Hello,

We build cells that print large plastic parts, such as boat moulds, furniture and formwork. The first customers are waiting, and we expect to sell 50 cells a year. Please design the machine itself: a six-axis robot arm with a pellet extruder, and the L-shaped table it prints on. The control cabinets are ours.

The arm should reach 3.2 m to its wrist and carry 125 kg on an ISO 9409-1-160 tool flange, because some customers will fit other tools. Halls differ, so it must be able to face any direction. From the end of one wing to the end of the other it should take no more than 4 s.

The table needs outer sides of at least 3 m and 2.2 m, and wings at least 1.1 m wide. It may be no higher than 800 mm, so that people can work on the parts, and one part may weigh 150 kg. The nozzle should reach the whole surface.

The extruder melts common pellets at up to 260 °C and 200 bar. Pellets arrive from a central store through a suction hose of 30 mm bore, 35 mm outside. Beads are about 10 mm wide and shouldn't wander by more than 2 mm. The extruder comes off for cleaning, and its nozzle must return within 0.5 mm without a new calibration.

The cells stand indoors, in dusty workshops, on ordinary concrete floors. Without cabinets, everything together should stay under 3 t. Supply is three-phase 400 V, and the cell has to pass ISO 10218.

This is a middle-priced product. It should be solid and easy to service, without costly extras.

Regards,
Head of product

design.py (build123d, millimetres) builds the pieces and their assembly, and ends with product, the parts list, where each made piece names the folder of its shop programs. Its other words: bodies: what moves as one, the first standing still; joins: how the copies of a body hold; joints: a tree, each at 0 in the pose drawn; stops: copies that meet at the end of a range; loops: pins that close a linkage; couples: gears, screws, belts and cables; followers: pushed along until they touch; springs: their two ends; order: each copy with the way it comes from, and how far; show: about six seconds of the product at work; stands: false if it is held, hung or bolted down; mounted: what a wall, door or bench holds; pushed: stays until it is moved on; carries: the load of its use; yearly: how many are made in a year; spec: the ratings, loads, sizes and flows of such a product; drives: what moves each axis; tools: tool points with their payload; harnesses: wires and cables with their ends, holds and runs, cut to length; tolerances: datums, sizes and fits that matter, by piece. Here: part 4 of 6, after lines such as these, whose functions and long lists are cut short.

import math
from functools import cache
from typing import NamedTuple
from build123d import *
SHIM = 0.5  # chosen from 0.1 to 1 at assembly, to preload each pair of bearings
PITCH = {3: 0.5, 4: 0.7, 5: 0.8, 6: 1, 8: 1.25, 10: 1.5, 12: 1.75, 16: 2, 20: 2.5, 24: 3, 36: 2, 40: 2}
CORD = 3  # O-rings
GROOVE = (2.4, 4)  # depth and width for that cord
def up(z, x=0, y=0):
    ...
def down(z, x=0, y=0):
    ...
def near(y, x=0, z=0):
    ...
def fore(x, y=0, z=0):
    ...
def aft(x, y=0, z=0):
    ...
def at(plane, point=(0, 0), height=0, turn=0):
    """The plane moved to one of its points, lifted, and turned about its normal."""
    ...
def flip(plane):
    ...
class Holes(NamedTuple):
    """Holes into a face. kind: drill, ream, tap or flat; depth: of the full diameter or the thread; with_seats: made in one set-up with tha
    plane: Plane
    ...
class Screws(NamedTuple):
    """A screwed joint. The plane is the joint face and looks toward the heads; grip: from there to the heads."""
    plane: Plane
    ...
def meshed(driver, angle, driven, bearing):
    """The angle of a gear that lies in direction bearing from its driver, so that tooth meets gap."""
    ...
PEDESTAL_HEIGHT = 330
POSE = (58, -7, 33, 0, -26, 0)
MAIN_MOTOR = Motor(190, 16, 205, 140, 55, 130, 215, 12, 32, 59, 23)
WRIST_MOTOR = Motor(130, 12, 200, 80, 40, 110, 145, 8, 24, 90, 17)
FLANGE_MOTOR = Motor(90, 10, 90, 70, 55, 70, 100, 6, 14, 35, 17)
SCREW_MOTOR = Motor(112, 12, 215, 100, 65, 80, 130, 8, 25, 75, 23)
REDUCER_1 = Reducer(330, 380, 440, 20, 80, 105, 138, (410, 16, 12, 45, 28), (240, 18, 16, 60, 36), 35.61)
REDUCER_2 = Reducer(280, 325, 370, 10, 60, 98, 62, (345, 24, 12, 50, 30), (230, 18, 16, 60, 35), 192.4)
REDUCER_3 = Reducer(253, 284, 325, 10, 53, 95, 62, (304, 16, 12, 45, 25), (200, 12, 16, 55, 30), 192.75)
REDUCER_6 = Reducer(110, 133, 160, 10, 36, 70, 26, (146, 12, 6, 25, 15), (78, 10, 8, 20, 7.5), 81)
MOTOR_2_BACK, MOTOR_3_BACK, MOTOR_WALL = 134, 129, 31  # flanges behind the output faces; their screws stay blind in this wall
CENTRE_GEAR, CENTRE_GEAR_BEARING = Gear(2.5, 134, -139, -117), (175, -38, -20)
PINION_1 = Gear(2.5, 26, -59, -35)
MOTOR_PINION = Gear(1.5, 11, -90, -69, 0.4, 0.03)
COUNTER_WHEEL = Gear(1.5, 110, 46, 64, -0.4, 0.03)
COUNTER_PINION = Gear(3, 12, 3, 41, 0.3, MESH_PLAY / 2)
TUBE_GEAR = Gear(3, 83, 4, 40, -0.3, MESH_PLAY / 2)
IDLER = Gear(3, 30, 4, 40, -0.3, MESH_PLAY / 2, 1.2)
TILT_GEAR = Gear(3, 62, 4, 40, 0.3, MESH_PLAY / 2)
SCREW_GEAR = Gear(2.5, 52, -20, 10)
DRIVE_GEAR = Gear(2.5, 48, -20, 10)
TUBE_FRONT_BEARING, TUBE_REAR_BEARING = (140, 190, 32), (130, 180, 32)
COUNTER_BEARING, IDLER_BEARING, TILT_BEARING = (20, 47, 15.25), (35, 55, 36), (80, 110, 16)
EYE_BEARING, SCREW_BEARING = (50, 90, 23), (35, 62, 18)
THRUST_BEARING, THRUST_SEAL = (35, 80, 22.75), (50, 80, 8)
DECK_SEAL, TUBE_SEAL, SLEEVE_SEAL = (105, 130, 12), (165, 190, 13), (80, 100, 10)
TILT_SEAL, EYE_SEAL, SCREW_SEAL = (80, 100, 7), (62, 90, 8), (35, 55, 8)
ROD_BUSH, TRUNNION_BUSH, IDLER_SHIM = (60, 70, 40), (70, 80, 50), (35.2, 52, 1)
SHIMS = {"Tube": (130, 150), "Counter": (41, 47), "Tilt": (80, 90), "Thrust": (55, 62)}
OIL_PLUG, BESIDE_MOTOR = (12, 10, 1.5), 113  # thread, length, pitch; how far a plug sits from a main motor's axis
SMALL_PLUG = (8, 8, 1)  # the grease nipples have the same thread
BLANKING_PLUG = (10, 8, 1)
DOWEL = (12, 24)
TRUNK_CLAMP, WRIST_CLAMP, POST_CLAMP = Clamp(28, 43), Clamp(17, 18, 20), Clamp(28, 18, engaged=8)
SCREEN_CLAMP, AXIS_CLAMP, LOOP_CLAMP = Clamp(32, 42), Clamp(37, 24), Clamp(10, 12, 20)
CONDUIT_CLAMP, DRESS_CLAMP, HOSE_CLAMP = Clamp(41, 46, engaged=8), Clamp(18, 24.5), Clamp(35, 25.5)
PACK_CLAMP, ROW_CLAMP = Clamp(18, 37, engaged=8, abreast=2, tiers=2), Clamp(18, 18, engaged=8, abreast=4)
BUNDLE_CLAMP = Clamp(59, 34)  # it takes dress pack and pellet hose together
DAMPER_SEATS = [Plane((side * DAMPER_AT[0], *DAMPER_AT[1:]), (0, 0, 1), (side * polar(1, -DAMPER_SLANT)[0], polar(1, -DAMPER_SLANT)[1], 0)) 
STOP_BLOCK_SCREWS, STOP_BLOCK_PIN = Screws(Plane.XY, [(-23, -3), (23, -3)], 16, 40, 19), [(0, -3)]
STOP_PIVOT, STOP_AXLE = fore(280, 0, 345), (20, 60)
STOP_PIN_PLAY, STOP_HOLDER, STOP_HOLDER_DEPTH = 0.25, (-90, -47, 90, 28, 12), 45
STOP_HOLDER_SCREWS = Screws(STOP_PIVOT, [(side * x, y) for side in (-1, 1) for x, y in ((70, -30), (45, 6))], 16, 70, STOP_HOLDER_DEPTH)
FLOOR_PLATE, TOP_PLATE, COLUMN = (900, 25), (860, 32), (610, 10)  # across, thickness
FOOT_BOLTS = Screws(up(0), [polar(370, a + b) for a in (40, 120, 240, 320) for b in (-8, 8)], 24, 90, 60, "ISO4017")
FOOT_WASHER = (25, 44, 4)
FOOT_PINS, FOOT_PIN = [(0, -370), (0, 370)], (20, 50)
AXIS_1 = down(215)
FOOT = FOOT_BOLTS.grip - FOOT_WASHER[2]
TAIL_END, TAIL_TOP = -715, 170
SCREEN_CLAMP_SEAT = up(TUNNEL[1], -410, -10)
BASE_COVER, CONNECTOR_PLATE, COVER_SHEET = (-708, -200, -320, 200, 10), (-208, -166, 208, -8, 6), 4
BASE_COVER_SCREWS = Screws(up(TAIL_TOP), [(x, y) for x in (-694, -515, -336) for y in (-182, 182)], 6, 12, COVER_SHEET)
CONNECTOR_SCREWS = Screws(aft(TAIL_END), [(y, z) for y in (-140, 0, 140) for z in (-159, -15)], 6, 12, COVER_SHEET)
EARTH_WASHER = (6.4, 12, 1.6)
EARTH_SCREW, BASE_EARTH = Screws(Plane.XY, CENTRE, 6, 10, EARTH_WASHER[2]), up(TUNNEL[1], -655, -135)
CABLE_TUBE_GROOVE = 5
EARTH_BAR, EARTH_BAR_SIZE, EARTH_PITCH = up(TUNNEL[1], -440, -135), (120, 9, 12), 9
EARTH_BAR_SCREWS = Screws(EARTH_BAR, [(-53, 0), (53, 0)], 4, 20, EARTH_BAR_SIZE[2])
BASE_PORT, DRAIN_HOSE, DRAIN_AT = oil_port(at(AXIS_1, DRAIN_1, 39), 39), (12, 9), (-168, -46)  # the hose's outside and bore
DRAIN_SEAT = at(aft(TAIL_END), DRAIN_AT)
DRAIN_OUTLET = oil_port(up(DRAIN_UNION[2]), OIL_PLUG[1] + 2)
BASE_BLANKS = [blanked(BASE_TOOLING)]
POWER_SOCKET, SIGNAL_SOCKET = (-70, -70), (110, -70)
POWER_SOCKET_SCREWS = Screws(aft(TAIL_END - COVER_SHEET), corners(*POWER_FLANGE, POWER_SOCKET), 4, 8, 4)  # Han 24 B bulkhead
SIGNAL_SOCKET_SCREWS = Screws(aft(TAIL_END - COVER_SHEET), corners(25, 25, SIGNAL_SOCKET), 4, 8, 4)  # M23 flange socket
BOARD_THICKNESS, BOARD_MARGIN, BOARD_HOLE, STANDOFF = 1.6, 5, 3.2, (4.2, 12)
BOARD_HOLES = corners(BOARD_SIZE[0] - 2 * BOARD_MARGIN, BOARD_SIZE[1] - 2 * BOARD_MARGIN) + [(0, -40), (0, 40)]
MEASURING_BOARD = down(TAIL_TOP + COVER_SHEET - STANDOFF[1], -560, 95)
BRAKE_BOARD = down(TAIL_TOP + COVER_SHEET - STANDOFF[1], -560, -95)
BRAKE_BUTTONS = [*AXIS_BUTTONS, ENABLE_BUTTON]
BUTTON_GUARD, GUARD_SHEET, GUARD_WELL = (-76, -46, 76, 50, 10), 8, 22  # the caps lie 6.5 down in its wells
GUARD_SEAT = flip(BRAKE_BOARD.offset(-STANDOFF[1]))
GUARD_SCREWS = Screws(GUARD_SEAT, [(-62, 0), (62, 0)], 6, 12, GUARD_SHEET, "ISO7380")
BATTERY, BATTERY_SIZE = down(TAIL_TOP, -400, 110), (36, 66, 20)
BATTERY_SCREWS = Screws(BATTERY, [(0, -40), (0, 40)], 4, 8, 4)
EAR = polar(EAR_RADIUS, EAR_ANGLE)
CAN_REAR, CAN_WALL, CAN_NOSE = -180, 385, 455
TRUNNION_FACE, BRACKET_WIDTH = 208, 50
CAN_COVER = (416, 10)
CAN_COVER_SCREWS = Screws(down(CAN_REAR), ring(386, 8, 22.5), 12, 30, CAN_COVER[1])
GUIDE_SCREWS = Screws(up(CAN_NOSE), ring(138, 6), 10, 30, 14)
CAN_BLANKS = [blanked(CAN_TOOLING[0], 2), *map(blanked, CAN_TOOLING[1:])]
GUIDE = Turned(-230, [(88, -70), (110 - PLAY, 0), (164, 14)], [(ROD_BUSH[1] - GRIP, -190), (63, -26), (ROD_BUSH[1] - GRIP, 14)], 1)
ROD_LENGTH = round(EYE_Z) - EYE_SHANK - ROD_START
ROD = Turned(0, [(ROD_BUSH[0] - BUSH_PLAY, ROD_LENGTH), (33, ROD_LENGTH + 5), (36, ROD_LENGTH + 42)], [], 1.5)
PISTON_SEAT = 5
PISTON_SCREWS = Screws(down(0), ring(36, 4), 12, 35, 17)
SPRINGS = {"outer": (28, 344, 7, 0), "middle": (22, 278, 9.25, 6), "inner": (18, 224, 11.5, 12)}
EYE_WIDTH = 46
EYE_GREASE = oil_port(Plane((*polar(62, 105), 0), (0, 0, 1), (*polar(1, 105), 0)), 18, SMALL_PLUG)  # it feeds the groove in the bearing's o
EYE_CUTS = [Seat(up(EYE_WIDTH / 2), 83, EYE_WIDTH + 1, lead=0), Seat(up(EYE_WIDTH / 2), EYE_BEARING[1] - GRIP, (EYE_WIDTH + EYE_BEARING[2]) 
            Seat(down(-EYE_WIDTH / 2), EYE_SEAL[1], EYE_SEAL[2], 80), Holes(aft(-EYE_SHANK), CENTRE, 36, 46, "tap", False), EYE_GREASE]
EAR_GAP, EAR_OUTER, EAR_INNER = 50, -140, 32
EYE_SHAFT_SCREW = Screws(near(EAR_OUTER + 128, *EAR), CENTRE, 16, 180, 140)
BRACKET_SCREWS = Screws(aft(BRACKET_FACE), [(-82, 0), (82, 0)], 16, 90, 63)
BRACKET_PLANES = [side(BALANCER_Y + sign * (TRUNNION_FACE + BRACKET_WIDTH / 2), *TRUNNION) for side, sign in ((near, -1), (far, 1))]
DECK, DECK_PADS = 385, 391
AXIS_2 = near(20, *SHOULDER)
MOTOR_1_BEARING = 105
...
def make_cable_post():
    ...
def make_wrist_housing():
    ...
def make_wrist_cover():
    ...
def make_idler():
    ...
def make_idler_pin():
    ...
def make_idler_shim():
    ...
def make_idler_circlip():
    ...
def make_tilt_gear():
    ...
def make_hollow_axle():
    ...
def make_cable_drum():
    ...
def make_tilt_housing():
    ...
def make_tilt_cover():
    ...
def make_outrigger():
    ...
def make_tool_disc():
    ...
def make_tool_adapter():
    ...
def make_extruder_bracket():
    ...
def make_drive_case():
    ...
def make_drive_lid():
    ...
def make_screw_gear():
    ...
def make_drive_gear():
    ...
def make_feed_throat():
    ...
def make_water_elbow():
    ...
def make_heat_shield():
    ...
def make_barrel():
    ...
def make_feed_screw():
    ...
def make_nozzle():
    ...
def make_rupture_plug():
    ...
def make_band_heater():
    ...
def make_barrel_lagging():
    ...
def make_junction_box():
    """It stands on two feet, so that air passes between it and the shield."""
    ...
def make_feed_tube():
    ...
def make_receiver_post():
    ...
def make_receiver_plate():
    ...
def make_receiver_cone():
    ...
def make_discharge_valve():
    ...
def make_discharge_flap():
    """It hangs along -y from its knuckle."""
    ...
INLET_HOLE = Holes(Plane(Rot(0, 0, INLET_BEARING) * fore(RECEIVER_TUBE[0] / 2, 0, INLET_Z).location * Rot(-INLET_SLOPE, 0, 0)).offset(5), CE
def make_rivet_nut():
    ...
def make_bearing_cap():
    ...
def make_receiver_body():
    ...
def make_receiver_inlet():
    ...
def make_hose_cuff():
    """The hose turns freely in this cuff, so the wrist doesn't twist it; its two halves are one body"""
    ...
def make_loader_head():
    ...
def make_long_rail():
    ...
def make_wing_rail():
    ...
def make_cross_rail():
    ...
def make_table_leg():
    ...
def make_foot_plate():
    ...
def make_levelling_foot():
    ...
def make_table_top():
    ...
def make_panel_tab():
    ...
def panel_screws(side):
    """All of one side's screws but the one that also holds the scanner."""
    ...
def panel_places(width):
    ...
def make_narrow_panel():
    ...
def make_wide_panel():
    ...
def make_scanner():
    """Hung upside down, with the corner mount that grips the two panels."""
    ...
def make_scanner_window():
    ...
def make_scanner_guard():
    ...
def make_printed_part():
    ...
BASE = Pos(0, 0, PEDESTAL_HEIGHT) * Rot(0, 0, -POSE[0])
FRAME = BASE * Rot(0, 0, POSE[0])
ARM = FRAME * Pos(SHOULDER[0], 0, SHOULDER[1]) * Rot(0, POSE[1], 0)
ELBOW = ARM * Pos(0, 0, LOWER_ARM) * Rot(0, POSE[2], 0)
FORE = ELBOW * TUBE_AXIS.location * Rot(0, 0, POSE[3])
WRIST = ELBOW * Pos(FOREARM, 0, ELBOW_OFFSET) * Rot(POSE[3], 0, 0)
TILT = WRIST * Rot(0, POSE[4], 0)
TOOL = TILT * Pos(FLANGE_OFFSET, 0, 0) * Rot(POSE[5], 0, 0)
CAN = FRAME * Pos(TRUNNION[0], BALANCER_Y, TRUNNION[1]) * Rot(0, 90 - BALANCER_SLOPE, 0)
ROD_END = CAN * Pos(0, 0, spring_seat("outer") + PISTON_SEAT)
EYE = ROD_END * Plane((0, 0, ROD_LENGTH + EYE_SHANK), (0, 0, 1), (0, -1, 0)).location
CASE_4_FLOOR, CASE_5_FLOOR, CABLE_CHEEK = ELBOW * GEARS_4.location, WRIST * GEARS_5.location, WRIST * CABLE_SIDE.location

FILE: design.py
AXLE, BAR = TILT * CABLE_SIDE.location, ARM * flip(CLAMP_BAR_SCREWS.plane).location
THROAT_TOP = TOOL * Pos(BARREL_X, 0, DRIVE_BOTTOM)
HEATERS = [THROAT_TOP * Pos(0, 0, HEATER_TOP - k * HEATER_PITCH) * Rot(0, 0, HEATER_TURN) for k in range(ZONES)]
BARREL_END, SHIELD = THROAT_TOP * Pos(0, 0, BARREL.start) * Rot(0, 0, NOZZLE_TURN), THROAT_TOP * Rot(0, 0, SHIELD_TURN)
VALVE = TOOL * Pos(*RECEIVER_AT, RECEIVER_PLATE_Z)
RECEIVER = TOOL * Pos(*RECEIVER_AT, RECEIVER_Z)
INLET = RECEIVER * INLET_HOLE.plane.offset(-INLET_HOLE.depth).location
REAR_PANEL = BASE * aft(TAIL_END - COVER_SHEET).location
BOARDS = [BASE * MEASURING_BOARD.location, BASE * BRAKE_BOARD.location]
EARTHS = [BASE * BASE_EARTH.location, ARM * ARM_EARTH.location]
LOADER_SEATS = [RECEIVER * Pos(0, 0, RECEIVER_HEIGHT) * lug.location for lug in LOADER_LUGS]
OIL_PORTS = [*[(FRAME, port) for port in FRAME_PORTS], *[(ELBOW, port) for port in ELBOW_PORTS], *[(CASE_4_FLOOR, port) for port in COVER_PORTS[:2]],
             *[(side, port) for side in (CASE_5_FLOOR, CABLE_CHEEK) for port in COVER_PORTS[2:]], *[(TOOL, port) for port in DRIVE_PORTS],
             (BASE * DRAIN_SEAT.location, DRAIN_OUTLET)]
BLANKS = [(casting, link * at(holes.plane, point, BLANKING_PLUG[1] - holes.depth).location)
          for casting, link, cuts in (("base", BASE, BASE_BLANKS), ("balancer", CAN, CAN_BLANKS), ("wrist", WRIST, WRIST_BLANKS), ("tilt", TILT, TILT_BLANKS))
          for holes in cuts for point in holes.points]
AXIS_6_PORTS = [TILT * AXIS_6.location * port.plane.location for port in (CASE_6_PORT, *CARRIER_PORTS[REDUCER_6])]
STOPS = [link * seat.location for link, seats in ((FRAME, SHOULDER_STOPS), (ELBOW, ELBOW_STOPS)) for seat in seats]
DAMPERS = [stop * seat.location for stop, seat in zip(STOPS, 2 * DAMPER_SEATS)]
STOP_1 = FRAME * STOP_PIVOT.location
JUNCTION = SHIELD * SHIELD_FACE.location
WATER_ELBOWS = [THROAT_TOP * at(port.plane, turn=turn).location for port, turn in zip(WATER_PORTS, (180, 135))]
MAIN_MOTORS = [FRAME * MOTOR_1.location, FRAME * MOTOR_2.location, ELBOW * MOTOR_3.location]
WRIST_MOTORS = [ELBOW * MOTOR_4.location, WRIST * MOTOR_5.location]
PILOT_RING = Pos(0, 0, -3 - GROOVE[1] / 2)

COUNTER_4_TURN = meshed(TUBE_GEAR, 0, COUNTER_PINION, COUNTER_4_BEARING)
IDLER_TURN = meshed(TILT_GEAR, -POSE[4], IDLER, 180)
COUNTER_5_TURN = meshed(IDLER, IDLER_TURN, COUNTER_PINION, 180)
GEAR_TRAINS = [(CASE_4_FLOOR, CASE_4, COUNTER_4_TURN), (CASE_5_FLOOR, CASE_5, COUNTER_5_TURN)]
COUNTERSHAFTS = [floor * Pos(*case.counter) * Rot(0, 0, turn) for floor, case, turn in GEAR_TRAINS]
WRIST_ROTORS = [floor * Pos(*case.motor, -CASE_FLOOR) * Rot(0, 0, meshed(COUNTER_WHEEL, turn, MOTOR_PINION, case.motor_bearing)) * Rot(180, 0, 0)
                for floor, case, turn in GEAR_TRAINS]
COUNTER_BEARINGS = [shaft * seat.offset(-COUNTER_BEARING[2]).location for shaft in COUNTERSHAFTS for seat in (up(0), down(CASE_DEPTH))]
ROTOR_1 = FRAME * Pos(MOTOR_1.origin) * Rot(0, 0, meshed(CENTRE_GEAR, 0, PINION_1, MOTOR_1_BEARING))
DRIVE_SHAFT = TOOL * Pos(DRIVE_X, 0, 0) * Rot(0, 0, meshed(SCREW_GEAR, 0, DRIVE_GEAR, 0))
SCREW_BEARINGS = [TOOL * Pos(BARREL_X, 0, z) for z in (DRIVE_FLOOR - SCREW_BEARING[2], THRUST_Z)]
GREASE_NIPPLES = [EYE * EYE_GREASE.plane.location, TOOL * THRUST_GREASE.plane.location]


def case_ring(reducer):
    return Pos(0, 0, -reducer.flange_back - 5 - GROOVE[1] / 2) * make_o_ring(reducer.body_d)


# every screwed joint: its screws, and the places of the pieces that they hold
SCREWED = {
    "Foot bolt": (FOOT_BOLTS, BASE),
    "Axis 1 carrier screw": (REDUCER_1.output_joint(AXIS_1), BASE),
    "Axis 1 case screw": (REDUCER_1.case_joint(AXIS_1), FRAME),
    "Base cover screw": (BASE_COVER_SCREWS, BASE),
    "Connector plate screw": (CONNECTOR_SCREWS, BASE),
    "Power socket screw": (POWER_SOCKET_SCREWS, BASE),
    "Signal socket screw": (SIGNAL_SOCKET_SCREWS, BASE),
    "Board screw": (Screws(Plane.XY, BOARD_HOLES, 3, 8, BOARD_THICKNESS), *BOARDS),
    "Battery screw": (BATTERY_SCREWS, BASE),
    "Earth screw": (EARTH_SCREW, *EARTHS),
    "Earth bar screw": (EARTH_BAR_SCREWS, BASE),
    "Button guard screw": (GUARD_SCREWS, BASE),
    "Main motor screw": (MAIN_MOTOR.screws(Plane.XY), *MAIN_MOTORS),
    "Cable bracket screw": (GUIDE_BRACKET_SCREWS, FRAME),
    "Clamp bar screw": (CLAMP_BAR_SCREWS, ARM),
    "Shoulder cover screw": (TOWER_COVER_SCREWS, FRAME),
    "Rail screw": (RAIL_SCREWS, FRAME),
    "Shoulder damper screw": (STOP_BLOCK_SCREWS, *STOPS[:2]),
    "Stop holder screw": (STOP_HOLDER_SCREWS, FRAME),
    "Axis 2 case screw": (REDUCER_2.case_joint(AXIS_2), FRAME),
    "Axis 2 hub screw": (REDUCER_2.output_joint(LOWER_HUB), ARM),
    "Balancer cover screw": (CAN_COVER_SCREWS, CAN),
    "Guide screw": (GUIDE_SCREWS, CAN),
    "Piston screw": (PISTON_SCREWS, ROD_END),
    "Pivot bracket screw": (BRACKET_SCREWS, *[FRAME * p.location for p in BRACKET_PLANES]),
    "Eye shaft screw": (EYE_SHAFT_SCREW, ARM),
    "Axis 3 hub screw": (REDUCER_3.output_joint(UPPER_HUB), ARM),

    "Axis 3 case screw": (REDUCER_3.case_joint(AXIS_3), ELBOW),
    "Elbow damper screw": (STOP_BLOCK_SCREWS, *STOPS[2:]),
    "Post screw": (POST_SCREWS, ELBOW),
    "Tube gear screw": (TUBE_GEAR_SCREWS, CASE_4_FLOOR),
    "Elbow cover screw": (CASE_4.joint(Plane.XY), CASE_4_FLOOR),
    "Cable cap screw": (CAP_SCREWS, CASE_4_FLOOR),
    "Wrist motor screw": (WRIST_MOTOR.screws(Plane.XY), *WRIST_MOTORS),
    "Extender screw": (EXTENDER_SCREWS, FORE * Pos(0, 0, TUBE_END)),
    "Wrist screw": (WRIST_SCREWS, WRIST),
    "Wrist cover screw": (CASE_5.joint(Plane.XY), CASE_5_FLOOR, CABLE_CHEEK),
    "Idler screw": (IDLER_SCREW, CASE_5_FLOOR),
    "Tilt gear screw": (TILT_GEAR_SCREWS, TILT),
    "Hollow axle screw": (HOLLOW_AXLE_SCREWS, TILT),
    "Drum screw": (DRUM_SCREWS, AXLE),
    "Tilt cover screw": (TILT_COVER_SCREWS, TILT),
    "Axis 6 motor screw": (FLANGE_MOTOR.screws(MOTOR_6), TILT),
    "Axis 6 case screw": (CASE_6_SCREWS, TILT),
    "Tool disc screw": (REDUCER_6.output_joint(AXIS_6), TILT),
    "Adapter screw": (TOOL_SCREWS, TOOL),
    "Extruder bracket screw": (BLOCK_SCREWS, TOOL),
    "Drive case screw": (DRIVE_CASE_SCREWS, TOOL),
    "Throat screw": (THROAT_SCREWS, TOOL),
    "Junction box screw": (JUNCTION_SCREWS, SHIELD),
    "Lid screw": (LID_SCREWS, TOOL),
    "Extruder motor screw": (SCREW_MOTOR.screws(DRIVE_MOTOR), TOOL),
    "Draw screw": (DRAW_SCREW, TOOL),
    "Receiver screw": (RECEIVER_SCREWS, TOOL),
    "Loader screw": (LOADER_SCREWS, *LOADER_SEATS),
    "Heater screw": (HEATER_SCREWS, *HEATERS),
    "Long side screw": (panel_screws(LONG_SIDE), TABLE),
    "Short side screw": (panel_screws(SHORT_SIDE), TABLE),
    "Scanner screw": (SCANNER_SCREWS, *[TABLE * ear.location for ear in SCANNER_EARS]),
}
CLAMPS = {
    "Harness clamp": (TRUNK_CLAMP, FRAME * DECK_CLAMP.location, ARM * LOWER_CLAMPS[0].location),
    "Wrist cable clamp": (WRIST_CLAMP, CASE_4_FLOOR * CAP_CLAMP.location, WRIST * WRIST_CLAMP_SEAT.location, ELBOW * ELBOW_CLAMP.location),
    "Screen clamp": (SCREEN_CLAMP, BASE * SCREEN_CLAMP_SEAT.location),
    "Axis clamp": (AXIS_CLAMP, FRAME * Pos(0, 0, DECK_PADS) * AXIS_CLAMP_SEAT.location),
    "Post clamp": (POST_CLAMP, ELBOW * POST.location * POST_CLAMP_SEAT.location, BAR * BAR_CLAMPS[1].location),
    "Loop clamp": (LOOP_CLAMP, WRIST * LOOP_CLAMP_SEAT.location),
    "Pack clamp": (PACK_CLAMP, ARM * LOWER_CLAMPS[1].location),
    "Row clamp": (ROW_CLAMP, BAR * BAR_CLAMPS[0].location),
    "Conduit clamp": (CONDUIT_CLAMP, TOOL * TOOL_CLAMP.location),
    "Bundle clamp": (BUNDLE_CLAMP, WRIST * NECK_CLAMP.location, TILT * OUTRIGGER_CLAMP.location),
    "Dress clamp": (DRESS_CLAMP, *[ELBOW * p.location for p in DRESS_CLAMPS]),
    "Hose clamp": (HOSE_CLAMP, ELBOW * HOSE_CLAMP_SEAT.location),
}
SCREWED |= {f"{name} screw": (clamp.screws(Plane.XY), *places) for name, (clamp, *places) in CLAMPS.items()}


def screws(name):
    joint, *places = SCREWED[name]
    return [screw for place in places for screw in joint.on(place)]


def clamps(name):
    clamp, *places = CLAMPS[name]
    return [place * make_clamp(clamp) for place in places]


def placed(piece, places):
    return [place * piece for place in places]


if __name__ == "__main__":
    assembly = Compound(children=[
        BASE * make_base(),  # Base-1
        BASE * Pos(0, 0, -PEDESTAL_HEIGHT) * make_floor_plate(),  # Floor plate-1
        BASE * Pos(0, 0, FLOOR_PLATE[1] - PEDESTAL_HEIGHT) * make_pedestal_column(),  # Pedestal column-1
        BASE * make_pedestal_top(),  # Pedestal top-1
        *[BASE * Pos(*p, -FOOT_PIN[1] / 2) * make_pin(*FOOT_PIN) for p in FOOT_PINS],  # Foot pin
        *[BASE * Pos(*p, FOOT) * make_ring(*FOOT_WASHER) for p in FOOT_BOLTS.points],  # Foot washer
        BASE * Pos(0, 0, TAIL_TOP) * make_base_cover(),  # Base cover-1
        BASE * aft(TAIL_END).location * make_connector_plate(),  # Connector plate-1
        REAR_PANEL * Pos(*POWER_SOCKET) * make_power_socket(),  # Power socket-1
        REAR_PANEL * Pos(*SIGNAL_SOCKET) * make_signal_socket(),  # Signal socket-1
        BASE * BASE_PORT.plane.location * make_drain_nipple(),  # Drain nipple-1
        BASE * DRAIN_SEAT.location * make_drain_union(),  # Drain union-1
        REAR_PANEL * Pos(*DRAIN_AT) * make_drain_nut(),  # Drain nut-1
        BOARDS[0] * make_measuring_board(),  # Measuring board-1
        BOARDS[1] * make_brake_board(),  # Brake board-1
        *[board * Pos(*p, -STANDOFF[1]) * make_standoff() for board in BOARDS for p in BOARD_HOLES],  # Standoff
        BASE * BATTERY.location * make_battery(),  # Battery-1
        *[BASE * Pos(*p, TAIL_TOP + COVER_SHEET) * make_button_cap() for p in on_cover(BRAKE_BOARD, BRAKE_BUTTONS)],  # Button cap
        *placed(make_ring(*EARTH_WASHER), EARTHS),  # Earth washer
        BASE * EARTH_BAR.location * make_earth_bar(),  # Earth bar-1
        BASE * flip(GUARD_SEAT.offset(GUARD_SHEET)).location * make_button_guard(),  # Button guard-1
        BASE * Pos(AXIS_1.origin) * make_cable_tube(),  # Cable tube-1
        BASE * Pos(AXIS_1.origin) * Pos(0, 0, CABLE_TUBE_GROOVE + GROOVE[1] / 2) * make_o_ring(REDUCER_1.bore),  # Cable tube O-ring-1
        BASE * AXIS_1.location * make_reducer_output(REDUCER_1),  # Axis 1 reducer carrier-1
        FRAME * AXIS_1.location * make_reducer_case(REDUCER_1),  # Axis 1 reducer case-1
        FRAME * AXIS_1.location * make_centre_gear(),  # Axis 1 centre gear-1
        FRAME * AXIS_1.location * case_ring(REDUCER_1),  # Axis 1 O-ring-1
        FRAME * make_frame(),  # Frame-1
        FRAME * Pos(0, 0, DECK_PADS - DECK_SEAL[2]) * make_lip_seal(*DECK_SEAL),  # Deck seal-1
        FRAME * Pos(0, 0, DECK_PADS) * make_cable_bracket(),  # Cable bracket-1
        FRAME * TOWER_WINDOW.location * make_shoulder_cover(),  # Shoulder cover-1
        FRAME * Pos(RAIL_START) * make_guard_rail(),  # Guard rail-1
        *placed(make_motor_stator(MAIN_MOTOR), MAIN_MOTORS),  # Main motor stator
        *placed(make_motor_rotor(MAIN_MOTOR), [ROTOR_1, *MAIN_MOTORS[1:]]),  # Main motor rotor
        *placed(make_motor_brake(MAIN_MOTOR), MAIN_MOTORS),  # Main motor brake
        *placed(make_motor_resolver(MAIN_MOTOR), MAIN_MOTORS),  # Main motor resolver
        *placed(PILOT_RING * make_o_ring(MAIN_MOTOR.pilot), MAIN_MOTORS),  # Main motor O-ring
        ROTOR_1 * make_axis_1_pinion(),  # Axis 1 pinion-1
        FRAME * AXIS_2.location * make_reducer_case(REDUCER_2),  # Axis 2 reducer case-1
        ARM * LOWER_HUB.location * make_reducer_output(REDUCER_2),  # Axis 2 reducer carrier-1
        MAIN_MOTORS[1] * Pos(0, 0, -MOTOR_2_BACK) * Rot(180, 0, 0) * make_reducer_input(REDUCER_2, MAIN_MOTOR, MOTOR_2_BACK),  # Axis 2 input gear-1
        FRAME * AXIS_2.location * case_ring(REDUCER_2),  # Axis 2 O-ring-1
        *placed(make_stop_block(), STOPS),  # Stop block
        *placed(Pos(*STOP_BLOCK_PIN[0], -DOWEL[1] / 2) * make_pin(*DOWEL), STOPS),  # Stop block pin
        *placed(make_damper(), DAMPERS),  # Damper
        STOP_1 * make_stop_holder(),  # Stop holder-1
        STOP_1 * Pos(0, 0, STOP_HOLDER_DEPTH - STOP_AXLE[1]) * make_pin(*STOP_AXLE),  # Stop axle-1
        STOP_1 * Pos(0, 0, STOP_PIN_PLAY) * make_stop_pin(),  # Stop pin-1
        ARM * make_lower_arm(),  # Lower arm-1
        CAN * make_balancer_housing(),  # Balancer housing-1
        CAN * down(CAN_REAR).location * make_balancer_cover(),  # Balancer cover-1
        CAN * down(CAN_REAR - CAN_COVER[1]).location * make_breather(),  # Breather-1
        CAN * Pos(0, 0, CAN_NOSE) * make_rod_guide(),  # Rod guide-1
        *[CAN * Pos(0, 0, CAN_NOSE + z) * make_ring(*ROD_BUSH) for z in (GUIDE.start, GUIDE.end - ROD_BUSH[2])],  # Rod bush
        CAN * Pos(0, 0, spring_seat("outer")) * make_outer_spring(),  # Outer spring-1
        CAN * Pos(0, 0, spring_seat("middle")) * make_middle_spring(),  # Middle spring-1
        CAN * Pos(0, 0, spring_seat("inner")) * make_inner_spring(),  # Inner spring-1
        ROD_END * make_balancer_rod(),  # Balancer rod-1
        ROD_END * Pos(0, 0, -PISTON_SEAT) * make_piston(),  # Piston-1
        EYE * make_rod_eye(),  # Rod eye-1
        EYE * Pos(0, 0, -EYE_BEARING[2] / 2) * make_outer_ring(*EYE_BEARING),  # Eye bearing outer-1
        EYE * Pos(0, 0, -EYE_BEARING[2] / 2) * make_inner_ring(*EYE_BEARING),  # Eye bearing inner-1
        *[EYE * Rot(turn, 0, 0) * Pos(0, 0, EYE_WIDTH / 2 - EYE_SEAL[2]) * make_lip_seal(*EYE_SEAL) for turn in (0, 180)],  # Eye seal
        *[EYE * Rot(turn, 0, 0) * Pos(0, 0, EYE_BEARING[2] / 2) * make_eye_spacer() for turn in (0, 180)],  # Eye spacer
        *placed(make_grease_nipple(), GREASE_NIPPLES),  # Grease nipple
        ARM * near(EAR_OUTER, *EAR).location * make_eye_shaft(),  # Eye shaft-1
        *[FRAME * p.location * make_pivot_bracket() for p in BRACKET_PLANES],  # Pivot bracket
        *[FRAME * p.offset(-BRACKET_WIDTH / 2).location * make_ring(*TRUNNION_BUSH) for p in BRACKET_PLANES],  # Trunnion bush
        ARM * UPPER_HUB.location * make_reducer_output(REDUCER_3),  # Axis 3 reducer carrier-1
        ELBOW * AXIS_3.location * make_reducer_case(REDUCER_3),  # Axis 3 reducer case-1
        MAIN_MOTORS[2] * Pos(0, 0, -MOTOR_3_BACK) * Rot(180, 0, 0) * make_reducer_input(REDUCER_3, MAIN_MOTOR, MOTOR_3_BACK),  # Axis 3 input gear-1
        ELBOW * AXIS_3.location * case_ring(REDUCER_3),  # Axis 3 O-ring-1
        ELBOW * make_elbow_housing(),  # Elbow housing-1
        ELBOW * POST.location * make_cable_post(),  # Cable post-1
        CASE_4_FLOOR * make_elbow_cover(),  # Elbow cover-1
        CASE_4_FLOOR * CAP_SEAT.location * make_cable_cap(),  # Cable cap-1
        CASE_4_FLOOR * Pos(0, 0, CASE_DEPTH) * make_lip_seal(*SLEEVE_SEAL),  # Sleeve seal-1
        *[floor * Pos(*p, -CASE_PIN[1] / 2) * make_pin(*CASE_PIN) for floor, case, _ in GEAR_TRAINS for p in case.pins],  # Cover pin
        *placed(make_motor_stator(WRIST_MOTOR), WRIST_MOTORS),  # Wrist motor stator
        *placed(make_motor_rotor(WRIST_MOTOR), WRIST_ROTORS),  # Wrist motor rotor
        *placed(make_motor_brake(WRIST_MOTOR), WRIST_MOTORS),  # Wrist motor brake
        *placed(make_motor_resolver(WRIST_MOTOR), WRIST_MOTORS),  # Wrist motor resolver
        *placed(PILOT_RING * make_o_ring(WRIST_MOTOR.pilot), WRIST_MOTORS),  # Wrist motor O-ring
        *placed(make_countershaft(), COUNTERSHAFTS),  # Countershaft
        *placed(make_counter_wheel(), COUNTERSHAFTS),  # Counter wheel
        *placed(COUNTER_KEY_SEAT.location * make_key(), COUNTERSHAFTS),  # Key
        *placed(Pos(0, 0, -SHIM) * make_shim("Counter"), COUNTER_BEARINGS[::2]),  # Counter shim
        *placed(make_counter_cone(), COUNTER_BEARINGS),  # Counter bearing inner
        *placed(make_counter_cup(), COUNTER_BEARINGS),  # Counter bearing outer
        FORE * make_forearm_tube(),  # Forearm tube-1
        CASE_4_FLOOR * make_tube_gear(),  # Tube gear-1
        CASE_4_FLOOR * make_shim("Tube"),  # Tube shim-1
        FORE * Pos(0, 0, ELBOW_REAR) * make_inner_ring(*TUBE_REAR_BEARING),  # Rear bearing inner-1
        FORE * Pos(0, 0, ELBOW_REAR) * make_outer_ring(*TUBE_REAR_BEARING),  # Rear bearing outer-1
        FORE * Pos(0, 0, FRONT_BEARING_X) * make_inner_ring(*TUBE_FRONT_BEARING),  # Front bearing inner-1
        FORE * Pos(0, 0, FRONT_BEARING_X) * make_outer_ring(*TUBE_FRONT_BEARING),  # Front bearing outer-1
        FORE * Pos(0, 0, ELBOW_FRONT - 2 - TUBE_SEAL[2]) * make_lip_seal(*TUBE_SEAL),  # Tube seal-1
        FORE * Pos(0, 0, TUBE_END) * make_arm_extender(),  # Arm extender-1
        *[FORE * Pos(*p, z - DOWEL[1] / 2) * make_pin(*DOWEL) for z in (TUBE_END, TUBE_END + EXTENDER_LENGTH) for p in ARM_PINS],  # Arm pin
        *[WRIST * at(WRIST_SCREWS.plane, p, WRIST_SCREWS.grip - ARM_WASHER[2]).location * make_ring(*ARM_WASHER) for p in WRIST_SCREWS.points],  # Wrist washer
        WRIST * make_wrist_housing(),  # Wrist housing-1
        *placed(make_wrist_cover(), [CASE_5_FLOOR, CABLE_CHEEK]),  # Wrist cover
        *[place * port.plane.location * make_headless_screw(*OIL_PLUG[:2]) for place, port in OIL_PORTS],  # Oil plug
        *[place * make_headless_screw(*BLANKING_PLUG[:2]) for _, place in BLANKS],  # Blanking plug
        CASE_5_FLOOR * Pos(*IDLER_AT) * Rot(0, 0, IDLER_TURN) * make_idler(),  # Idler-1
        CASE_5_FLOOR * Pos(*IDLER_AT) * make_idler_pin(),  # Idler pin-1
        *[CASE_5_FLOOR * Pos(*IDLER_AT, z) * make_idler_shim() for z in IDLER_SHIMS],  # Idler shim
        CASE_5_FLOOR * Pos(*IDLER_AT, IDLER_CIRCLIP_Z) * make_idler_circlip(),  # Idler circlip-1
        CASE_5_FLOOR * Pos(*IDLER_AT, IDLER.z0) * make_inner_ring(*IDLER_BEARING),  # Idler bearing inner-1
        CASE_5_FLOOR * Pos(*IDLER_AT, IDLER.z0) * make_outer_ring(*IDLER_BEARING),  # Idler bearing outer-1
        *placed(Pos(0, 0, -TILT_BEARING[2]) * make_inner_ring(*TILT_BEARING), [CASE_5_FLOOR, CABLE_CHEEK]),  # Tilt bearing inner
        *placed(Pos(0, 0, -TILT_BEARING[2]) * make_outer_ring(*TILT_BEARING), [CASE_5_FLOOR, CABLE_CHEEK]),  # Tilt bearing outer
        *placed(Pos(0, 0, -TILT_BEARING[2] - TILT_SEAL[2] - 1) * make_lip_seal(*TILT_SEAL), [CASE_5_FLOOR, CABLE_CHEEK]),  # Tilt seal
        TILT * GEARS_5.location * make_tilt_gear(),  # Tilt gear-1
        AXLE * make_hollow_axle(),  # Hollow axle-1
        AXLE * make_cable_drum(),  # Cable drum-1
        AXLE * make_shim("Tilt"),  # Tilt shim-1
        *[TILT * at(TILT_GEAR_SCREWS.plane, p, -DOWEL[1] / 2).location * make_pin(*DOWEL) for p in TILT_PINS],  # Tilt pin
        TILT * make_tilt_housing(),  # Tilt housing-1
        TILT * aft(TILT_REAR).location * make_tilt_cover(),  # Tilt cover-1
        TILT * MOTOR_6.location * make_motor_stator(FLANGE_MOTOR),  # Axis 6 motor stator-1
        TILT * MOTOR_6.location * make_motor_rotor(FLANGE_MOTOR),  # Axis 6 motor rotor-1
        TILT * MOTOR_6.location * make_motor_brake(FLANGE_MOTOR),  # Axis 6 motor brake-1
        TILT * MOTOR_6.location * make_motor_resolver(FLANGE_MOTOR),  # Axis 6 motor resolver-1
        TILT * MOTOR_6.location * PILOT_RING * make_o_ring(FLANGE_MOTOR.pilot),  # Axis 6 motor O-ring-1
        TILT * AXIS_6.location * make_reducer_case(REDUCER_6),  # Axis 6 reducer case-1
        TILT * OUTRIGGER.location * make_outrigger(),  # Outrigger-1
        TILT * AXIS_6.location * make_reducer_output(REDUCER_6),  # Axis 6 reducer carrier-1
        TILT * AXIS_6.location * make_reducer_input(REDUCER_6, FLANGE_MOTOR, REDUCER_6.length),  # Axis 6 input gear-1
        TILT * AXIS_6.location * case_ring(REDUCER_6),  # Axis 6 O-ring-1
        *placed(make_headless_screw(*SMALL_PLUG[:2]), AXIS_6_PORTS),  # Axis 6 plug
        TOOL * fore(0).location * make_tool_disc(),  # Tool disc-1
        TOOL * at(fore(-DOWEL[1] / 2), TOOL_PINS[0]).location * make_pin(*DOWEL),  # Tool pin-1
        TOOL * fore(0).location * make_tool_adapter(),  # Tool adapter-1
        TOOL * make_extruder_bracket(),  # Extruder bracket-1
        *[TOOL * at(BLOCK_SCREWS.plane, p, -DOWEL[1] / 2).location * make_pin(*DOWEL) for p in BLOCK_PINS],  # Adapter pin
        TOOL * make_drive_case(),  # Drive case-1

        TOOL * make_drive_lid(),  # Drive lid-1
        *[TOOL * Pos(*p, DRIVE_TOP - CASE_PIN[1] / 2) * make_pin(*CASE_PIN) for p in LID_PINS],  # Cover pin
        SCREW_BEARINGS[0] * make_inner_ring(*SCREW_BEARING),  # Screw bearing inner-1
        SCREW_BEARINGS[0] * make_outer_ring(*SCREW_BEARING),  # Screw bearing outer-1
        SCREW_BEARINGS[1] * make_inner_ring(*THRUST_BEARING),  # Thrust bearing inner-1
        SCREW_BEARINGS[1] * make_outer_ring(*THRUST_BEARING),  # Thrust bearing outer-1
        TOOL * Pos(BARREL_X, 0, DRIVE_TOP) * make_lip_seal(*THRUST_SEAL),  # Thrust seal-1
        SCREW_BEARINGS[0] * Pos(0, 0, -SHIM) * make_shim("Thrust"),  # Thrust shim-1
        TOOL * Pos(BARREL_X, 0, SCREW_SEAL_Z) * make_lip_seal(*SCREW_SEAL),  # Screw seal-1
        TOOL * Pos(BARREL_X, 0, LID_TOP) * make_bearing_cap(),  # Bearing cap-1
        TOOL * Pos(BARREL_X, 0, 0) * make_screw_gear(),  # Screw gear-1
        DRIVE_SHAFT * make_drive_gear(),  # Drive gear-1
        TOOL * DRIVE_MOTOR.location * make_motor_stator(SCREW_MOTOR),  # Extruder motor stator-1
        TOOL * DRIVE_MOTOR.location * make_motor_resolver(SCREW_MOTOR),  # Extruder motor resolver-1
        TOOL * DRIVE_MOTOR.location * PILOT_RING * make_o_ring(SCREW_MOTOR.pilot),  # Extruder motor O-ring-1
        DRIVE_SHAFT * Pos(0, 0, LID_TOP) * make_motor_rotor(SCREW_MOTOR),  # Extruder motor rotor-1
        THROAT_TOP * make_feed_throat(),  # Feed throat-1
        *[THROAT_TOP * Pos(0, 0, (z0 + z1) / 2) * make_o_ring(THROAT_RING + 5) for _, z0, z1 in THROAT_GROOVES],  # Throat O-ring
        *placed(make_water_elbow(), WATER_ELBOWS),  # Water elbow
        *[THROAT_TOP * at(WATER_WAYS.plane, p).location * make_headless_screw(*SMALL_PLUG[:2]) for p in WATER_WAYS.points],  # Water plug
        SHIELD * Pos(0, 0, -THROAT_SCREWS.grip) * make_heat_shield(),  # Heat shield-1
        THROAT_TOP * make_barrel(),  # Barrel-1
        THROAT_TOP * BARREL_LOCK_SEAT.location * make_headless_screw(*BARREL_LOCK),  # Barrel set screw-1
        THROAT_TOP * make_feed_screw(),  # Feed screw-1
        TOOL * Pos(BARREL_X, 0, SCREW_GEAR_BLANK.end) * make_ring(*DRAW_WASHER),  # Draw washer-1
        BARREL_END * make_nozzle(),  # Nozzle-1
        BARREL_END * RUPTURE_PORT.plane.location * make_rupture_plug(),  # Rupture plug-1
        *placed(make_band_heater(), HEATERS),  # Band heater
        JUNCTION * make_junction_box(),  # Junction box-1
        THROAT_TOP * Rot(0, 0, LAGGING_TURN) * make_barrel_lagging(),  # Barrel lagging-1
        TOOL * Pos(*RECEIVER_AT, FEED_TOP) * Rot(0, 0, FEED_BEARING) * make_feed_tube(),  # Feed tube-1
        VALVE * make_discharge_valve(),  # Discharge valve-1
        VALVE * FLAP_PIVOT.location * make_discharge_flap(),  # Discharge flap-1
        VALVE * Pos(0, 0, VALVE_GROOVE + GROOVE[1] / 2) * make_o_ring(VALVE_RING + 5),  # Feed tube O-ring-1
        *[TOOL * Pos(*p, LID_TOP) * make_receiver_post() for p in RECEIVER_POSTS],  # Receiver post
        TOOL * Pos(0, 0, RECEIVER_PLATE_Z) * make_receiver_plate(),  # Receiver plate-1
        RECEIVER * Pos(0, 0, -CONE_HEIGHT) * make_receiver_cone(),  # Receiver cone-1
        RECEIVER * make_receiver_body(),  # Receiver body-1
        *placed(make_rivet_nut(), LOADER_SEATS),  # Rivet nut
        INLET * make_receiver_inlet(),  # Receiver inlet-1
        INLET * Pos(0, 0, INLET_LENGTH) * make_hose_cuff(),  # Hose cuff-1
        RECEIVER * Pos(0, 0, RECEIVER_HEIGHT) * make_loader_head(),  # Loader head-1
        *placed(make_long_rail(), [TABLE * RAIL_LEVEL * Pos(0, y, 0) for y in RAIL_LINES]),  # Long rail
        *placed(make_wing_rail(), [TABLE * RAIL_LEVEL * Pos(x, TABLE_WING, 0) * Rot(0, 0, 90) for x in RAIL_LINES]),  # Wing rail
        *placed(make_cross_rail(), [TABLE * RAIL_LEVEL * place for place in CROSS_RAILS]),  # Cross rail
        *[TABLE * Pos(*p, LEG_BOTTOM) * make_table_leg() for p in LEGS],  # Table leg
        *[TABLE * Pos(*p, LEG_BOTTOM - FOOT_PLATE[1]) * make_foot_plate() for p in LEGS],  # Foot plate
        *[TABLE * Pos(*p) * make_levelling_foot() for p in LEGS],  # Levelling foot
        *[TABLE * tab.location * make_panel_tab() for tab in PANEL_TABS],  # Panel tab
        TABLE * Pos(0, 0, TABLE_HEIGHT - TOP_SHEET) * make_table_top(),  # Table top-1
        *placed(make_narrow_panel(), panel_places(NARROW_PANEL)),  # Narrow panel
        *placed(make_wide_panel(), panel_places(WIDE_PANEL)),  # Wide panel
        TABLE * SCANNER * make_scanner(),  # Scanner-1
        TABLE * SCANNER * make_scanner_window(),  # Scanner window-1
        TABLE * SCANNER * make_scanner_guard(),  # Scanner guard-1
        Pos(*WORKPIECE_AT, TABLE_HEIGHT) * make_printed_part(),  # Printed part-1
        *clamps("Harness clamp"),  # Harness clamp
        *clamps("Wrist cable clamp"),  # Wrist cable clamp
        *clamps("Screen clamp"),  # Screen clamp
        *clamps("Axis clamp"),  # Axis clamp
        *clamps("Post clamp"),  # Post clamp
        *clamps("Loop clamp"),  # Loop clamp
        *clamps("Pack clamp"),  # Pack clamp
        *clamps("Row clamp"),  # Row clamp
        BAR * make_clamp_bar(),  # Clamp bar-1
        *clamps("Conduit clamp"),  # Conduit clamp
        *clamps("Bundle clamp"),  # Bundle clamp
        *clamps("Dress clamp"),  # Dress clamp
        *clamps("Hose clamp"),  # Hose clamp
        *screws("Foot bolt"),  # Foot bolt
        *screws("Axis 1 carrier screw"),  # Axis 1 carrier screw
        *screws("Axis 1 case screw"),  # Axis 1 case screw
        *screws("Base cover screw"),  # Base cover screw
        *screws("Connector plate screw"),  # Connector plate screw
        *screws("Power socket screw"),  # Power socket screw
        *screws("Signal socket screw"),  # Signal socket screw
        *screws("Board screw"),  # Board screw
        *screws("Battery screw"),  # Battery screw
        *screws("Earth screw"),  # Earth screw
        *screws("Main motor screw"),  # Main motor screw
        *screws("Cable bracket screw"),  # Cable bracket screw
        *screws("Shoulder cover screw"),  # Shoulder cover screw
        *screws("Rail screw"),  # Rail screw
        *screws("Shoulder damper screw"),  # Shoulder damper screw
        *screws("Axis 2 case screw"),  # Axis 2 case screw
        *screws("Axis 2 hub screw"),  # Axis 2 hub screw
        *screws("Balancer cover screw"),  # Balancer cover screw
        *screws("Guide screw"),  # Guide screw
        *screws("Piston screw"),  # Piston screw
        *screws("Pivot bracket screw"),  # Pivot bracket screw
        *screws("Eye shaft screw"),  # Eye shaft screw
        *screws("Axis 3 hub screw"),  # Axis 3 hub screw
        *screws("Axis 3 case screw"),  # Axis 3 case screw
        *screws("Elbow damper screw"),  # Elbow damper screw
        *screws("Post screw"),  # Post screw
        *screws("Tube gear screw"),  # Tube gear screw
        *screws("Elbow cover screw"),  # Elbow cover screw
        *screws("Cable cap screw"),  # Cable cap screw
        *screws("Wrist motor screw"),  # Wrist motor screw
        *screws("Extender screw"),  # Extender screw
        *screws("Wrist screw"),  # Wrist screw
        *screws("Wrist cover screw"),  # Wrist cover screw
        *screws("Idler screw"),  # Idler screw
        *screws("Tilt gear screw"),  # Tilt gear screw
        *screws("Hollow axle screw"),  # Hollow axle screw
        *screws("Drum screw"),  # Drum screw
        *screws("Tilt cover screw"),  # Tilt cover screw
        *screws("Axis 6 motor screw"),  # Axis 6 motor screw
        *screws("Axis 6 case screw"),  # Axis 6 case screw
        *screws("Tool disc screw"),  # Tool disc screw
        *screws("Adapter screw"),  # Adapter screw
        *screws("Extruder bracket screw"),  # Extruder bracket screw
        *screws("Drive case screw"),  # Drive case screw
        *screws("Throat screw"),  # Throat screw
        *screws("Lid screw"),  # Lid screw
        *screws("Extruder motor screw"),  # Extruder motor screw
        *screws("Draw screw"),  # Draw screw
        *screws("Receiver screw"),  # Receiver screw
        *screws("Loader screw"),  # Loader screw
        *screws("Heater screw"),  # Heater screw
        *screws("Long side screw"),  # Long side screw
        *screws("Short side screw"),  # Short side screw
        *screws("Scanner screw"),  # Scanner screw
        *screws("Harness clamp screw"),  # Harness clamp screw
        *screws("Wrist cable clamp screw"),  # Wrist cable clamp screw
        *screws("Screen clamp screw"),  # Screen clamp screw
        *screws("Axis clamp screw"),  # Axis clamp screw
        *screws("Post clamp screw"),  # Post clamp screw
        *screws("Loop clamp screw"),  # Loop clamp screw
        *screws("Pack clamp screw"),  # Pack clamp screw
        *screws("Row clamp screw"),  # Row clamp screw
        *screws("Clamp bar screw"),  # Clamp bar screw
        *screws("Conduit clamp screw"),  # Conduit clamp screw
        *screws("Bundle clamp screw"),  # Bundle clamp screw
        *screws("Dress clamp screw"),  # Dress clamp screw
        *screws("Hose clamp screw"),  # Hose clamp screw
        *screws("Stop holder screw"),  # Stop holder screw
        *screws("Earth bar screw"),  # Earth bar screw
        *screws("Button guard screw"),  # Button guard screw
        *screws("Junction box screw"),  # Junction box screw
    ])


# ================================================================ the product

COPPER, BLACK, GREY = "#b9774f paint", "#16161a paint", "#c9c9c6 paint"
DUCTILE, CAST_ALUMINIUM, ALUMINIUM = "ductile iron", "aluminium A356", "aluminium 6061-T6"
MILD, C45, ALLOY, GEAR_STEEL, STAINLESS = "mild steel S235", "steel C45", "alloy steel 42CrMo4", "case-hardening steel 16MnCr5", "stainless steel 304"
MADE = [
    ("cast iron", COPPER, ["Base"]),
    (DUCTILE, COPPER, ["Frame", "Lower arm", "Balancer housing", "Elbow housing", "Forearm tube", "Wrist housing", "Tilt housing", "Rod guide"]),
    (DUCTILE, "steel", ["Piston"]),
    (CAST_ALUMINIUM, COPPER, ["Elbow cover", "Arm extender", "Wrist cover"]),
    (MILD, COPPER, ["Base cover", "Connector plate", "Cable bracket", "Clamp bar", "Shoulder cover", "Balancer cover", "Tilt cover", "Button guard"]),
    (MILD, BLACK, ["Floor plate", "Pedestal column", "Pedestal top", "Long rail", "Wing rail", "Cross rail", "Table leg", "Foot plate", "Panel tab",
                   "Narrow panel", "Wide panel"]),
    (MILD, GREY, ["Guard rail", "Cable post"]),
    (MILD, "steel", ["Cable tube"]),
    (C45, COPPER, ["Pivot bracket", "Stop block", "Stop holder"]),
    (C45, "steel", ["Eye spacer", "Hollow axle"]),
    (ALLOY, "steel", ["Balancer rod", "Rod eye", "Eye shaft", "Idler pin", "Tool disc", "Nozzle"]),
    (ALLOY, "zinc steel", ["Stop pin"]),
    (GEAR_STEEL, "steel", ["Axis 1 pinion", "Countershaft", "Counter wheel", "Tube gear", "Idler", "Tilt gear", "Screw gear", "Drive gear"]),
    (ALUMINIUM, "#1c1b20 paint", ["Tool adapter", "Drive case", "Drive lid"]),
    (ALUMINIUM, COPPER, ["Outrigger"]),
    (ALUMINIUM, "aluminium", ["Extruder bracket", "Feed throat"]),
    (C45, "zinc steel", ["Receiver post"]),
    (ALUMINIUM, "#aaa28f paint", ["Table top"]),
    (STAINLESS, "stainless steel", ["Feed tube", "Receiver plate", "Receiver cone", "Receiver body", "Receiver inlet", "Heat shield"]),
    ("PA12", COPPER, ["Cable cap"]),
    ("PA12", "white plastic", ["Cable drum"]),
    ("FR4", "green plastic", ["Measuring board", "Brake board"]),
]
COUNT = {"Button cap": len(BRAKE_BUTTONS), "Tilt pin": len(TILT_PINS), "Rivet nut": len(LOADER_LUGS),
         "Foot pin": 2, "Foot washer": 8, "Standoff": 12, "Rod bush": 2, "Eye seal": 2, "Eye spacer": 2, "Pivot bracket": 2, "Trunnion bush": 2,
         "Wrist cover": 2, "Tilt bearing inner": 2, "Tilt bearing outer": 2, "Tilt seal": 2, "Idler shim": 2, "Grease nipple": 2,
         "Blanking plug": len(BLANKS), "Panel tab": len(PANELS),
         "Band heater": ZONES, "Receiver post": 3, "Long rail": 2, "Wing rail": 2, "Cross rail": len(CROSS_RAILS), "Table leg": len(LEGS),
         "Foot plate": len(LEGS), "Levelling foot": len(LEGS), "Narrow panel": 2, "Wide panel": 3, "Oil plug": len(OIL_PORTS),
         "Axis 6 plug": len(AXIS_6_PORTS), "Arm pin": 2 * len(ARM_PINS), "Wrist washer": len(WRIST_SCREWS.points), "Adapter pin": len(BLOCK_PINS),
         "Throat O-ring": len(THROAT_GROOVES), "Water elbow": len(WATER_PORTS), "Water plug": len(WATER_WAYS.points),
         **{name: len(places) for name, (_, *places) in CLAMPS.items()},
         **{name: len(joint.points) * len(places) for name, (joint, *places) in SCREWED.items()}}


def every(*names):
    """All copies of each piece; a name with its number is that copy."""
    return [copy for name in names for copy in ([name] if name[-1].isdigit() else [f"{name}-{k + 1}" for k in range(COUNT.get(name, 1))])]


def some(name, *numbers):
    return [f"{name}-{k}" for k in numbers]


def stop_set(*numbers):
    return [copy for name in ("Stop block", "Stop block pin", "Damper") for copy in some(name, *numbers)]


def blank_set(casting):
    return [f"Blanking plug-{k}" for k, (its, _) in enumerate(BLANKS, 1) if its == casting]


def screw_set(name, number):
    count = len(SCREWED[name][0].points)
    return [f"{name}-{count * (number - 1) + k + 1}" for k in range(count)]


def clamp_set(name, number):
    return [f"{name}-{number}", *screw_set(f"{name} screw", number)]


def motor_set(name, number):
    return [*[f"{name} motor {part}-{number}" for part in ("stator", "brake", "resolver", "O-ring")], *screw_set(f"{name} motor screw", number)]


def spot(place, *point):
    return [round(v, 3) for v in (place * Pos(*point) if point else place).position]


def way(place, *direction):
    return [round(v, 6) for v in (place * Pos(*(direction or (0, 0, 1)))).position - place.position]


def female(*cuts):
    return [{"male": False, "d": c.d, "pitch": c.pitch, "from": spot(c.plane.location, *p, 0), "to": spot(c.plane.location, *p, -c.depth)}
            for c in cuts if isinstance(c, Holes) and c.kind == "tap" for p in c.points]


def thread(male, d, z0, z1, fine=0):
    return [{"male": male, "d": d, "pitch": fine or PITCH[d], "from": [0, 0, z0], "to": [0, 0, z1]}]


def bought(name, grams, finish="steel", material="steel", **more):
    return {"bought": name, "grams": grams, "finish": finish, "material": material, **more}


def sized(kind, size):
    return f"{kind} {size[0]}x{size[1]}x{size[2]}"


pieces = {name: {"folder": name.lower().replace(" ", "_"), "material": material, "finish": finish} for material, finish, names in MADE for name in names}
pieces["Balancer rod"]["threads"] = thread(True, 36, ROD.end, ROD_LENGTH + 5)
pieces["Rod eye"]["threads"] = female(*EYE_CUTS)
pieces["Receiver post"]["threads"] = thread(True, 10, RECEIVER_POST.start, -3)
pieces["Drive lid"]["threads"] = female(*LID_CUTS)
pieces["Nozzle"]["threads"] = thread(True, 40, NOZZLE.end, 5) + female(RUPTURE_PORT)
for name, (joint, *_) in SCREWED.items():
    pieces[name] = {"bought": f"{joint.standard} M{joint.m}x{joint.length}"}
for name in ("Axis 1 case", "Axis 2 case", "Axis 2 hub", "Axis 3 case", "Axis 3 hub", "Axis 6 case", "Pivot bracket", "Balancer cover", "Guide", "Extender", "Wrist",
             "Wrist cover", "Elbow cover", "Eye shaft", "Shoulder damper", "Elbow damper", "Stop holder", "Clamp bar"):
    pieces[f"{name} screw"]["finish"] = COPPER
for name, unit, finish, grams in (
        ("Main", "AC servo motor 400 V 30 Nm (70 peak) 3500 rpm 17 A (40 peak) with resolver, PTC and 24 V spring brake", COPPER, (16500, 6500, 3200, 200)),
        ("Wrist", "AC servo motor 400 V 15 Nm (32 peak) 2000 rpm 6 A with ground pinion, resolver, PTC and 24 V spring brake", COPPER, (8600, 3100, 1300, 200)),
        ("Axis 6", "AC servo motor 400 V 5 Nm (12 peak) 3500 rpm 3.5 A with flying leads, resolver, PTC and 24 V spring brake", "black paint", (2600, 800, 450, 150)),
        ("Extruder", "servo gear motor 400 V 1.3 kW 3.5 A with planetary gearbox 30:1 and resolver, 115 Nm at 110 rpm", "#25242b paint", (9000, 2500, 0, 200))):
    pieces |= {f"{name} motor {part}": bought(unit, g, finish if part == "stator" else "steel") for part, g in zip(("stator", "rotor", "brake", "resolver"), grams) if g}
for axis, reducer, unit, gear, grams in (
        (1, REDUCER_1, "hollow cycloidal reducer RV-320C 35.61:1, 3136 Nm, with centre gear, main bearings and seal", "centre gear", (27000, 46000, 14000)),
        (2, REDUCER_2, "cycloidal reducer RV-450E 192.4:1, 4410 Nm, with input gear, main bearings and seal", "input gear", (24000, 41000, 1400)),
        (3, REDUCER_3, "cycloidal reducer RV-500N 192.75:1, 4900 Nm, with input gear, main bearings and seal", "input gear", (19000, 37000, 1300)),
        (6, REDUCER_6, "cycloidal reducer RV-42N 81:1, 412 Nm, with input gear, motor flange, main bearings and seal", "input gear", (2900, 3700, 200))):
    pieces[f"Axis {axis} reducer case"] = bought(unit, grams[0], COPPER)
    pieces[f"Axis {axis} reducer carrier"] = bought(unit, grams[1], threads=female(reducer.output_joint().tapped(), *CARRIER_PORTS.get(reducer, [])))
    pieces[f"Axis {axis} {gear}"] = bought(unit, grams[2])
    pieces[f"Axis {axis} O-ring"] = {"bought": f"ORING {reducer.body_d - 5}x{CORD}", "material": "rubber NBR"}
pieces["Axis 6 reducer case"]["threads"] = female(FLANGE_MOTOR.screws(down(-REDUCER_6.length)).tapped(through=11), CASE_6_PORT)
for name, motor in (("Main", MAIN_MOTOR), ("Wrist", WRIST_MOTOR), ("Axis 6", FLANGE_MOTOR), ("Extruder", SCREW_MOTOR)):
    pieces[f"{name} motor O-ring"] = {"bought": f"ORING {motor.pilot - 5}x{CORD}", "material": "rubber NBR"}
for name, kind, size, grams in (
        ("Front", "tapered roller bearing 32928", TUBE_FRONT_BEARING, 2550), ("Rear", "tapered roller bearing 32926", TUBE_REAR_BEARING, 2400),
        ("Counter", "tapered roller bearing 30204", COUNTER_BEARING, 120), ("Idler", "needle roller bearing NA6907", IDLER_BEARING, 310),
        ("Tilt", "angular contact ball bearing 71916", TILT_BEARING, 380), ("Eye", "spherical roller bearing 22210", EYE_BEARING, 620),
        ("Screw", "tapered roller bearing 32007", SCREW_BEARING, 220), ("Thrust", "tapered roller bearing 31307", THRUST_BEARING, 520)):
    pieces |= {f"{name} bearing {part}": bought(sized(kind, size), grams / 2) for part in ("inner", "outer")}
for name, size, grams in (("Deck", DECK_SEAL, 90), ("Tube", TUBE_SEAL, 160), ("Sleeve", SLEEVE_SEAL, 50), ("Tilt", TILT_SEAL, 35), ("Eye", EYE_SEAL, 55),
                          ("Screw", SCREW_SEAL, 20), ("Thrust", THRUST_SEAL, 45)):
    pieces[f"{name} seal"] = bought(sized("radial shaft seal DIN 3760", size), grams, "black rubber", "rubber NBR")
for name, (clamp, *_) in CLAMPS.items():
    pieces[name] = bought(f"split block clamp for {len(clamp.bores)} x {clamp.bore} mm cable, rubber lined", 8 * clamp.reach,
                          "black paint" if clamp in (POST_CLAMP, PACK_CLAMP, BUNDLE_CLAMP, CONDUIT_CLAMP) else "aluminium", "aluminium")
pieces["Screen clamp"]["bought"] = f"split block clamp {SCREEN_CLAMP.bore} mm, lined with contact mesh for cable screens"
SCREW_AND_BARREL, SCANNER_UNIT = "nitrided extruder screw and barrel set, 35 mm, 23 D", "safety laser scanner 24 V, 270 degrees, with corner mount"
pieces |= {
    **{f"{name.title()} spring": {"folder": f"{name}_spring", "material": "spring steel", "finish": "blackened steel"} for name in SPRINGS},
    "Foot pin": {"bought": "ISO2338 20x50"}, "Cover pin": {"bought": "ISO2338 6x16"}, "Stop axle": {"bought": "ISO2338 20x60"},
    **{f"{name} pin": {"bought": "ISO2338 12x24"} for name in ("Tool", "Tilt", "Arm", "Adapter", "Stop block")},
    "Barrel set screw": {"bought": "ISO4026 M12x35"}, "Earth washer": {"bought": "ISO7089 M6"}, "Wrist washer": {"bought": "ISO7089 M12", "finish": COPPER},
    "Throat O-ring": {"bought": f"ORING {THROAT_RING}x{CORD}", "material": "rubber FKM"},
    "Cable tube O-ring": {"bought": f"ORING {REDUCER_1.bore - 5}x{CORD}", "material": "rubber NBR"},
    **{f"{name} shim": bought(sized("steel shim ring", (*size, SHIM)), round((size[1] ** 2 - size[0] ** 2) / 325)) for name, size in SHIMS.items()},
    "Rivet nut": bought("blind rivet nut M4, flush head", 1.2, "stainless steel", "stainless steel", threads=thread(False, LOADER_SCREWS.m, 0, -RIVET_NUT[1])),
    "Button cap": bought("sealing cap with plunger for a 14 mm hole", 1, "black rubber", "silicone"),
    "Bearing cap": bought(f"push-in cap for a {LID_OPENING} mm bore, with a grease relief slit", 11, "black rubber", "rubber NBR"),
    "Foot washer": {"bought": "ISO7089 M24"}, "Standoff": {"bought": "STANDOFF M3x12"},
    "Draw washer": bought("large washer ISO 7093 for M10", 12), "Idler shim": bought("hardened thrust washer AS 3552", 9),
    "Idler circlip": bought("circlip DIN 471 35x1.5", 4, "blackened steel", "spring steel"),
    "Levelling foot": bought("levelling foot 80 with stud M16x60", 380, "zinc steel", threads=thread(True, FOOT_STUD, 80, 20)),
    "Key": bought("parallel key DIN 6885 A 8x7x18", 6),
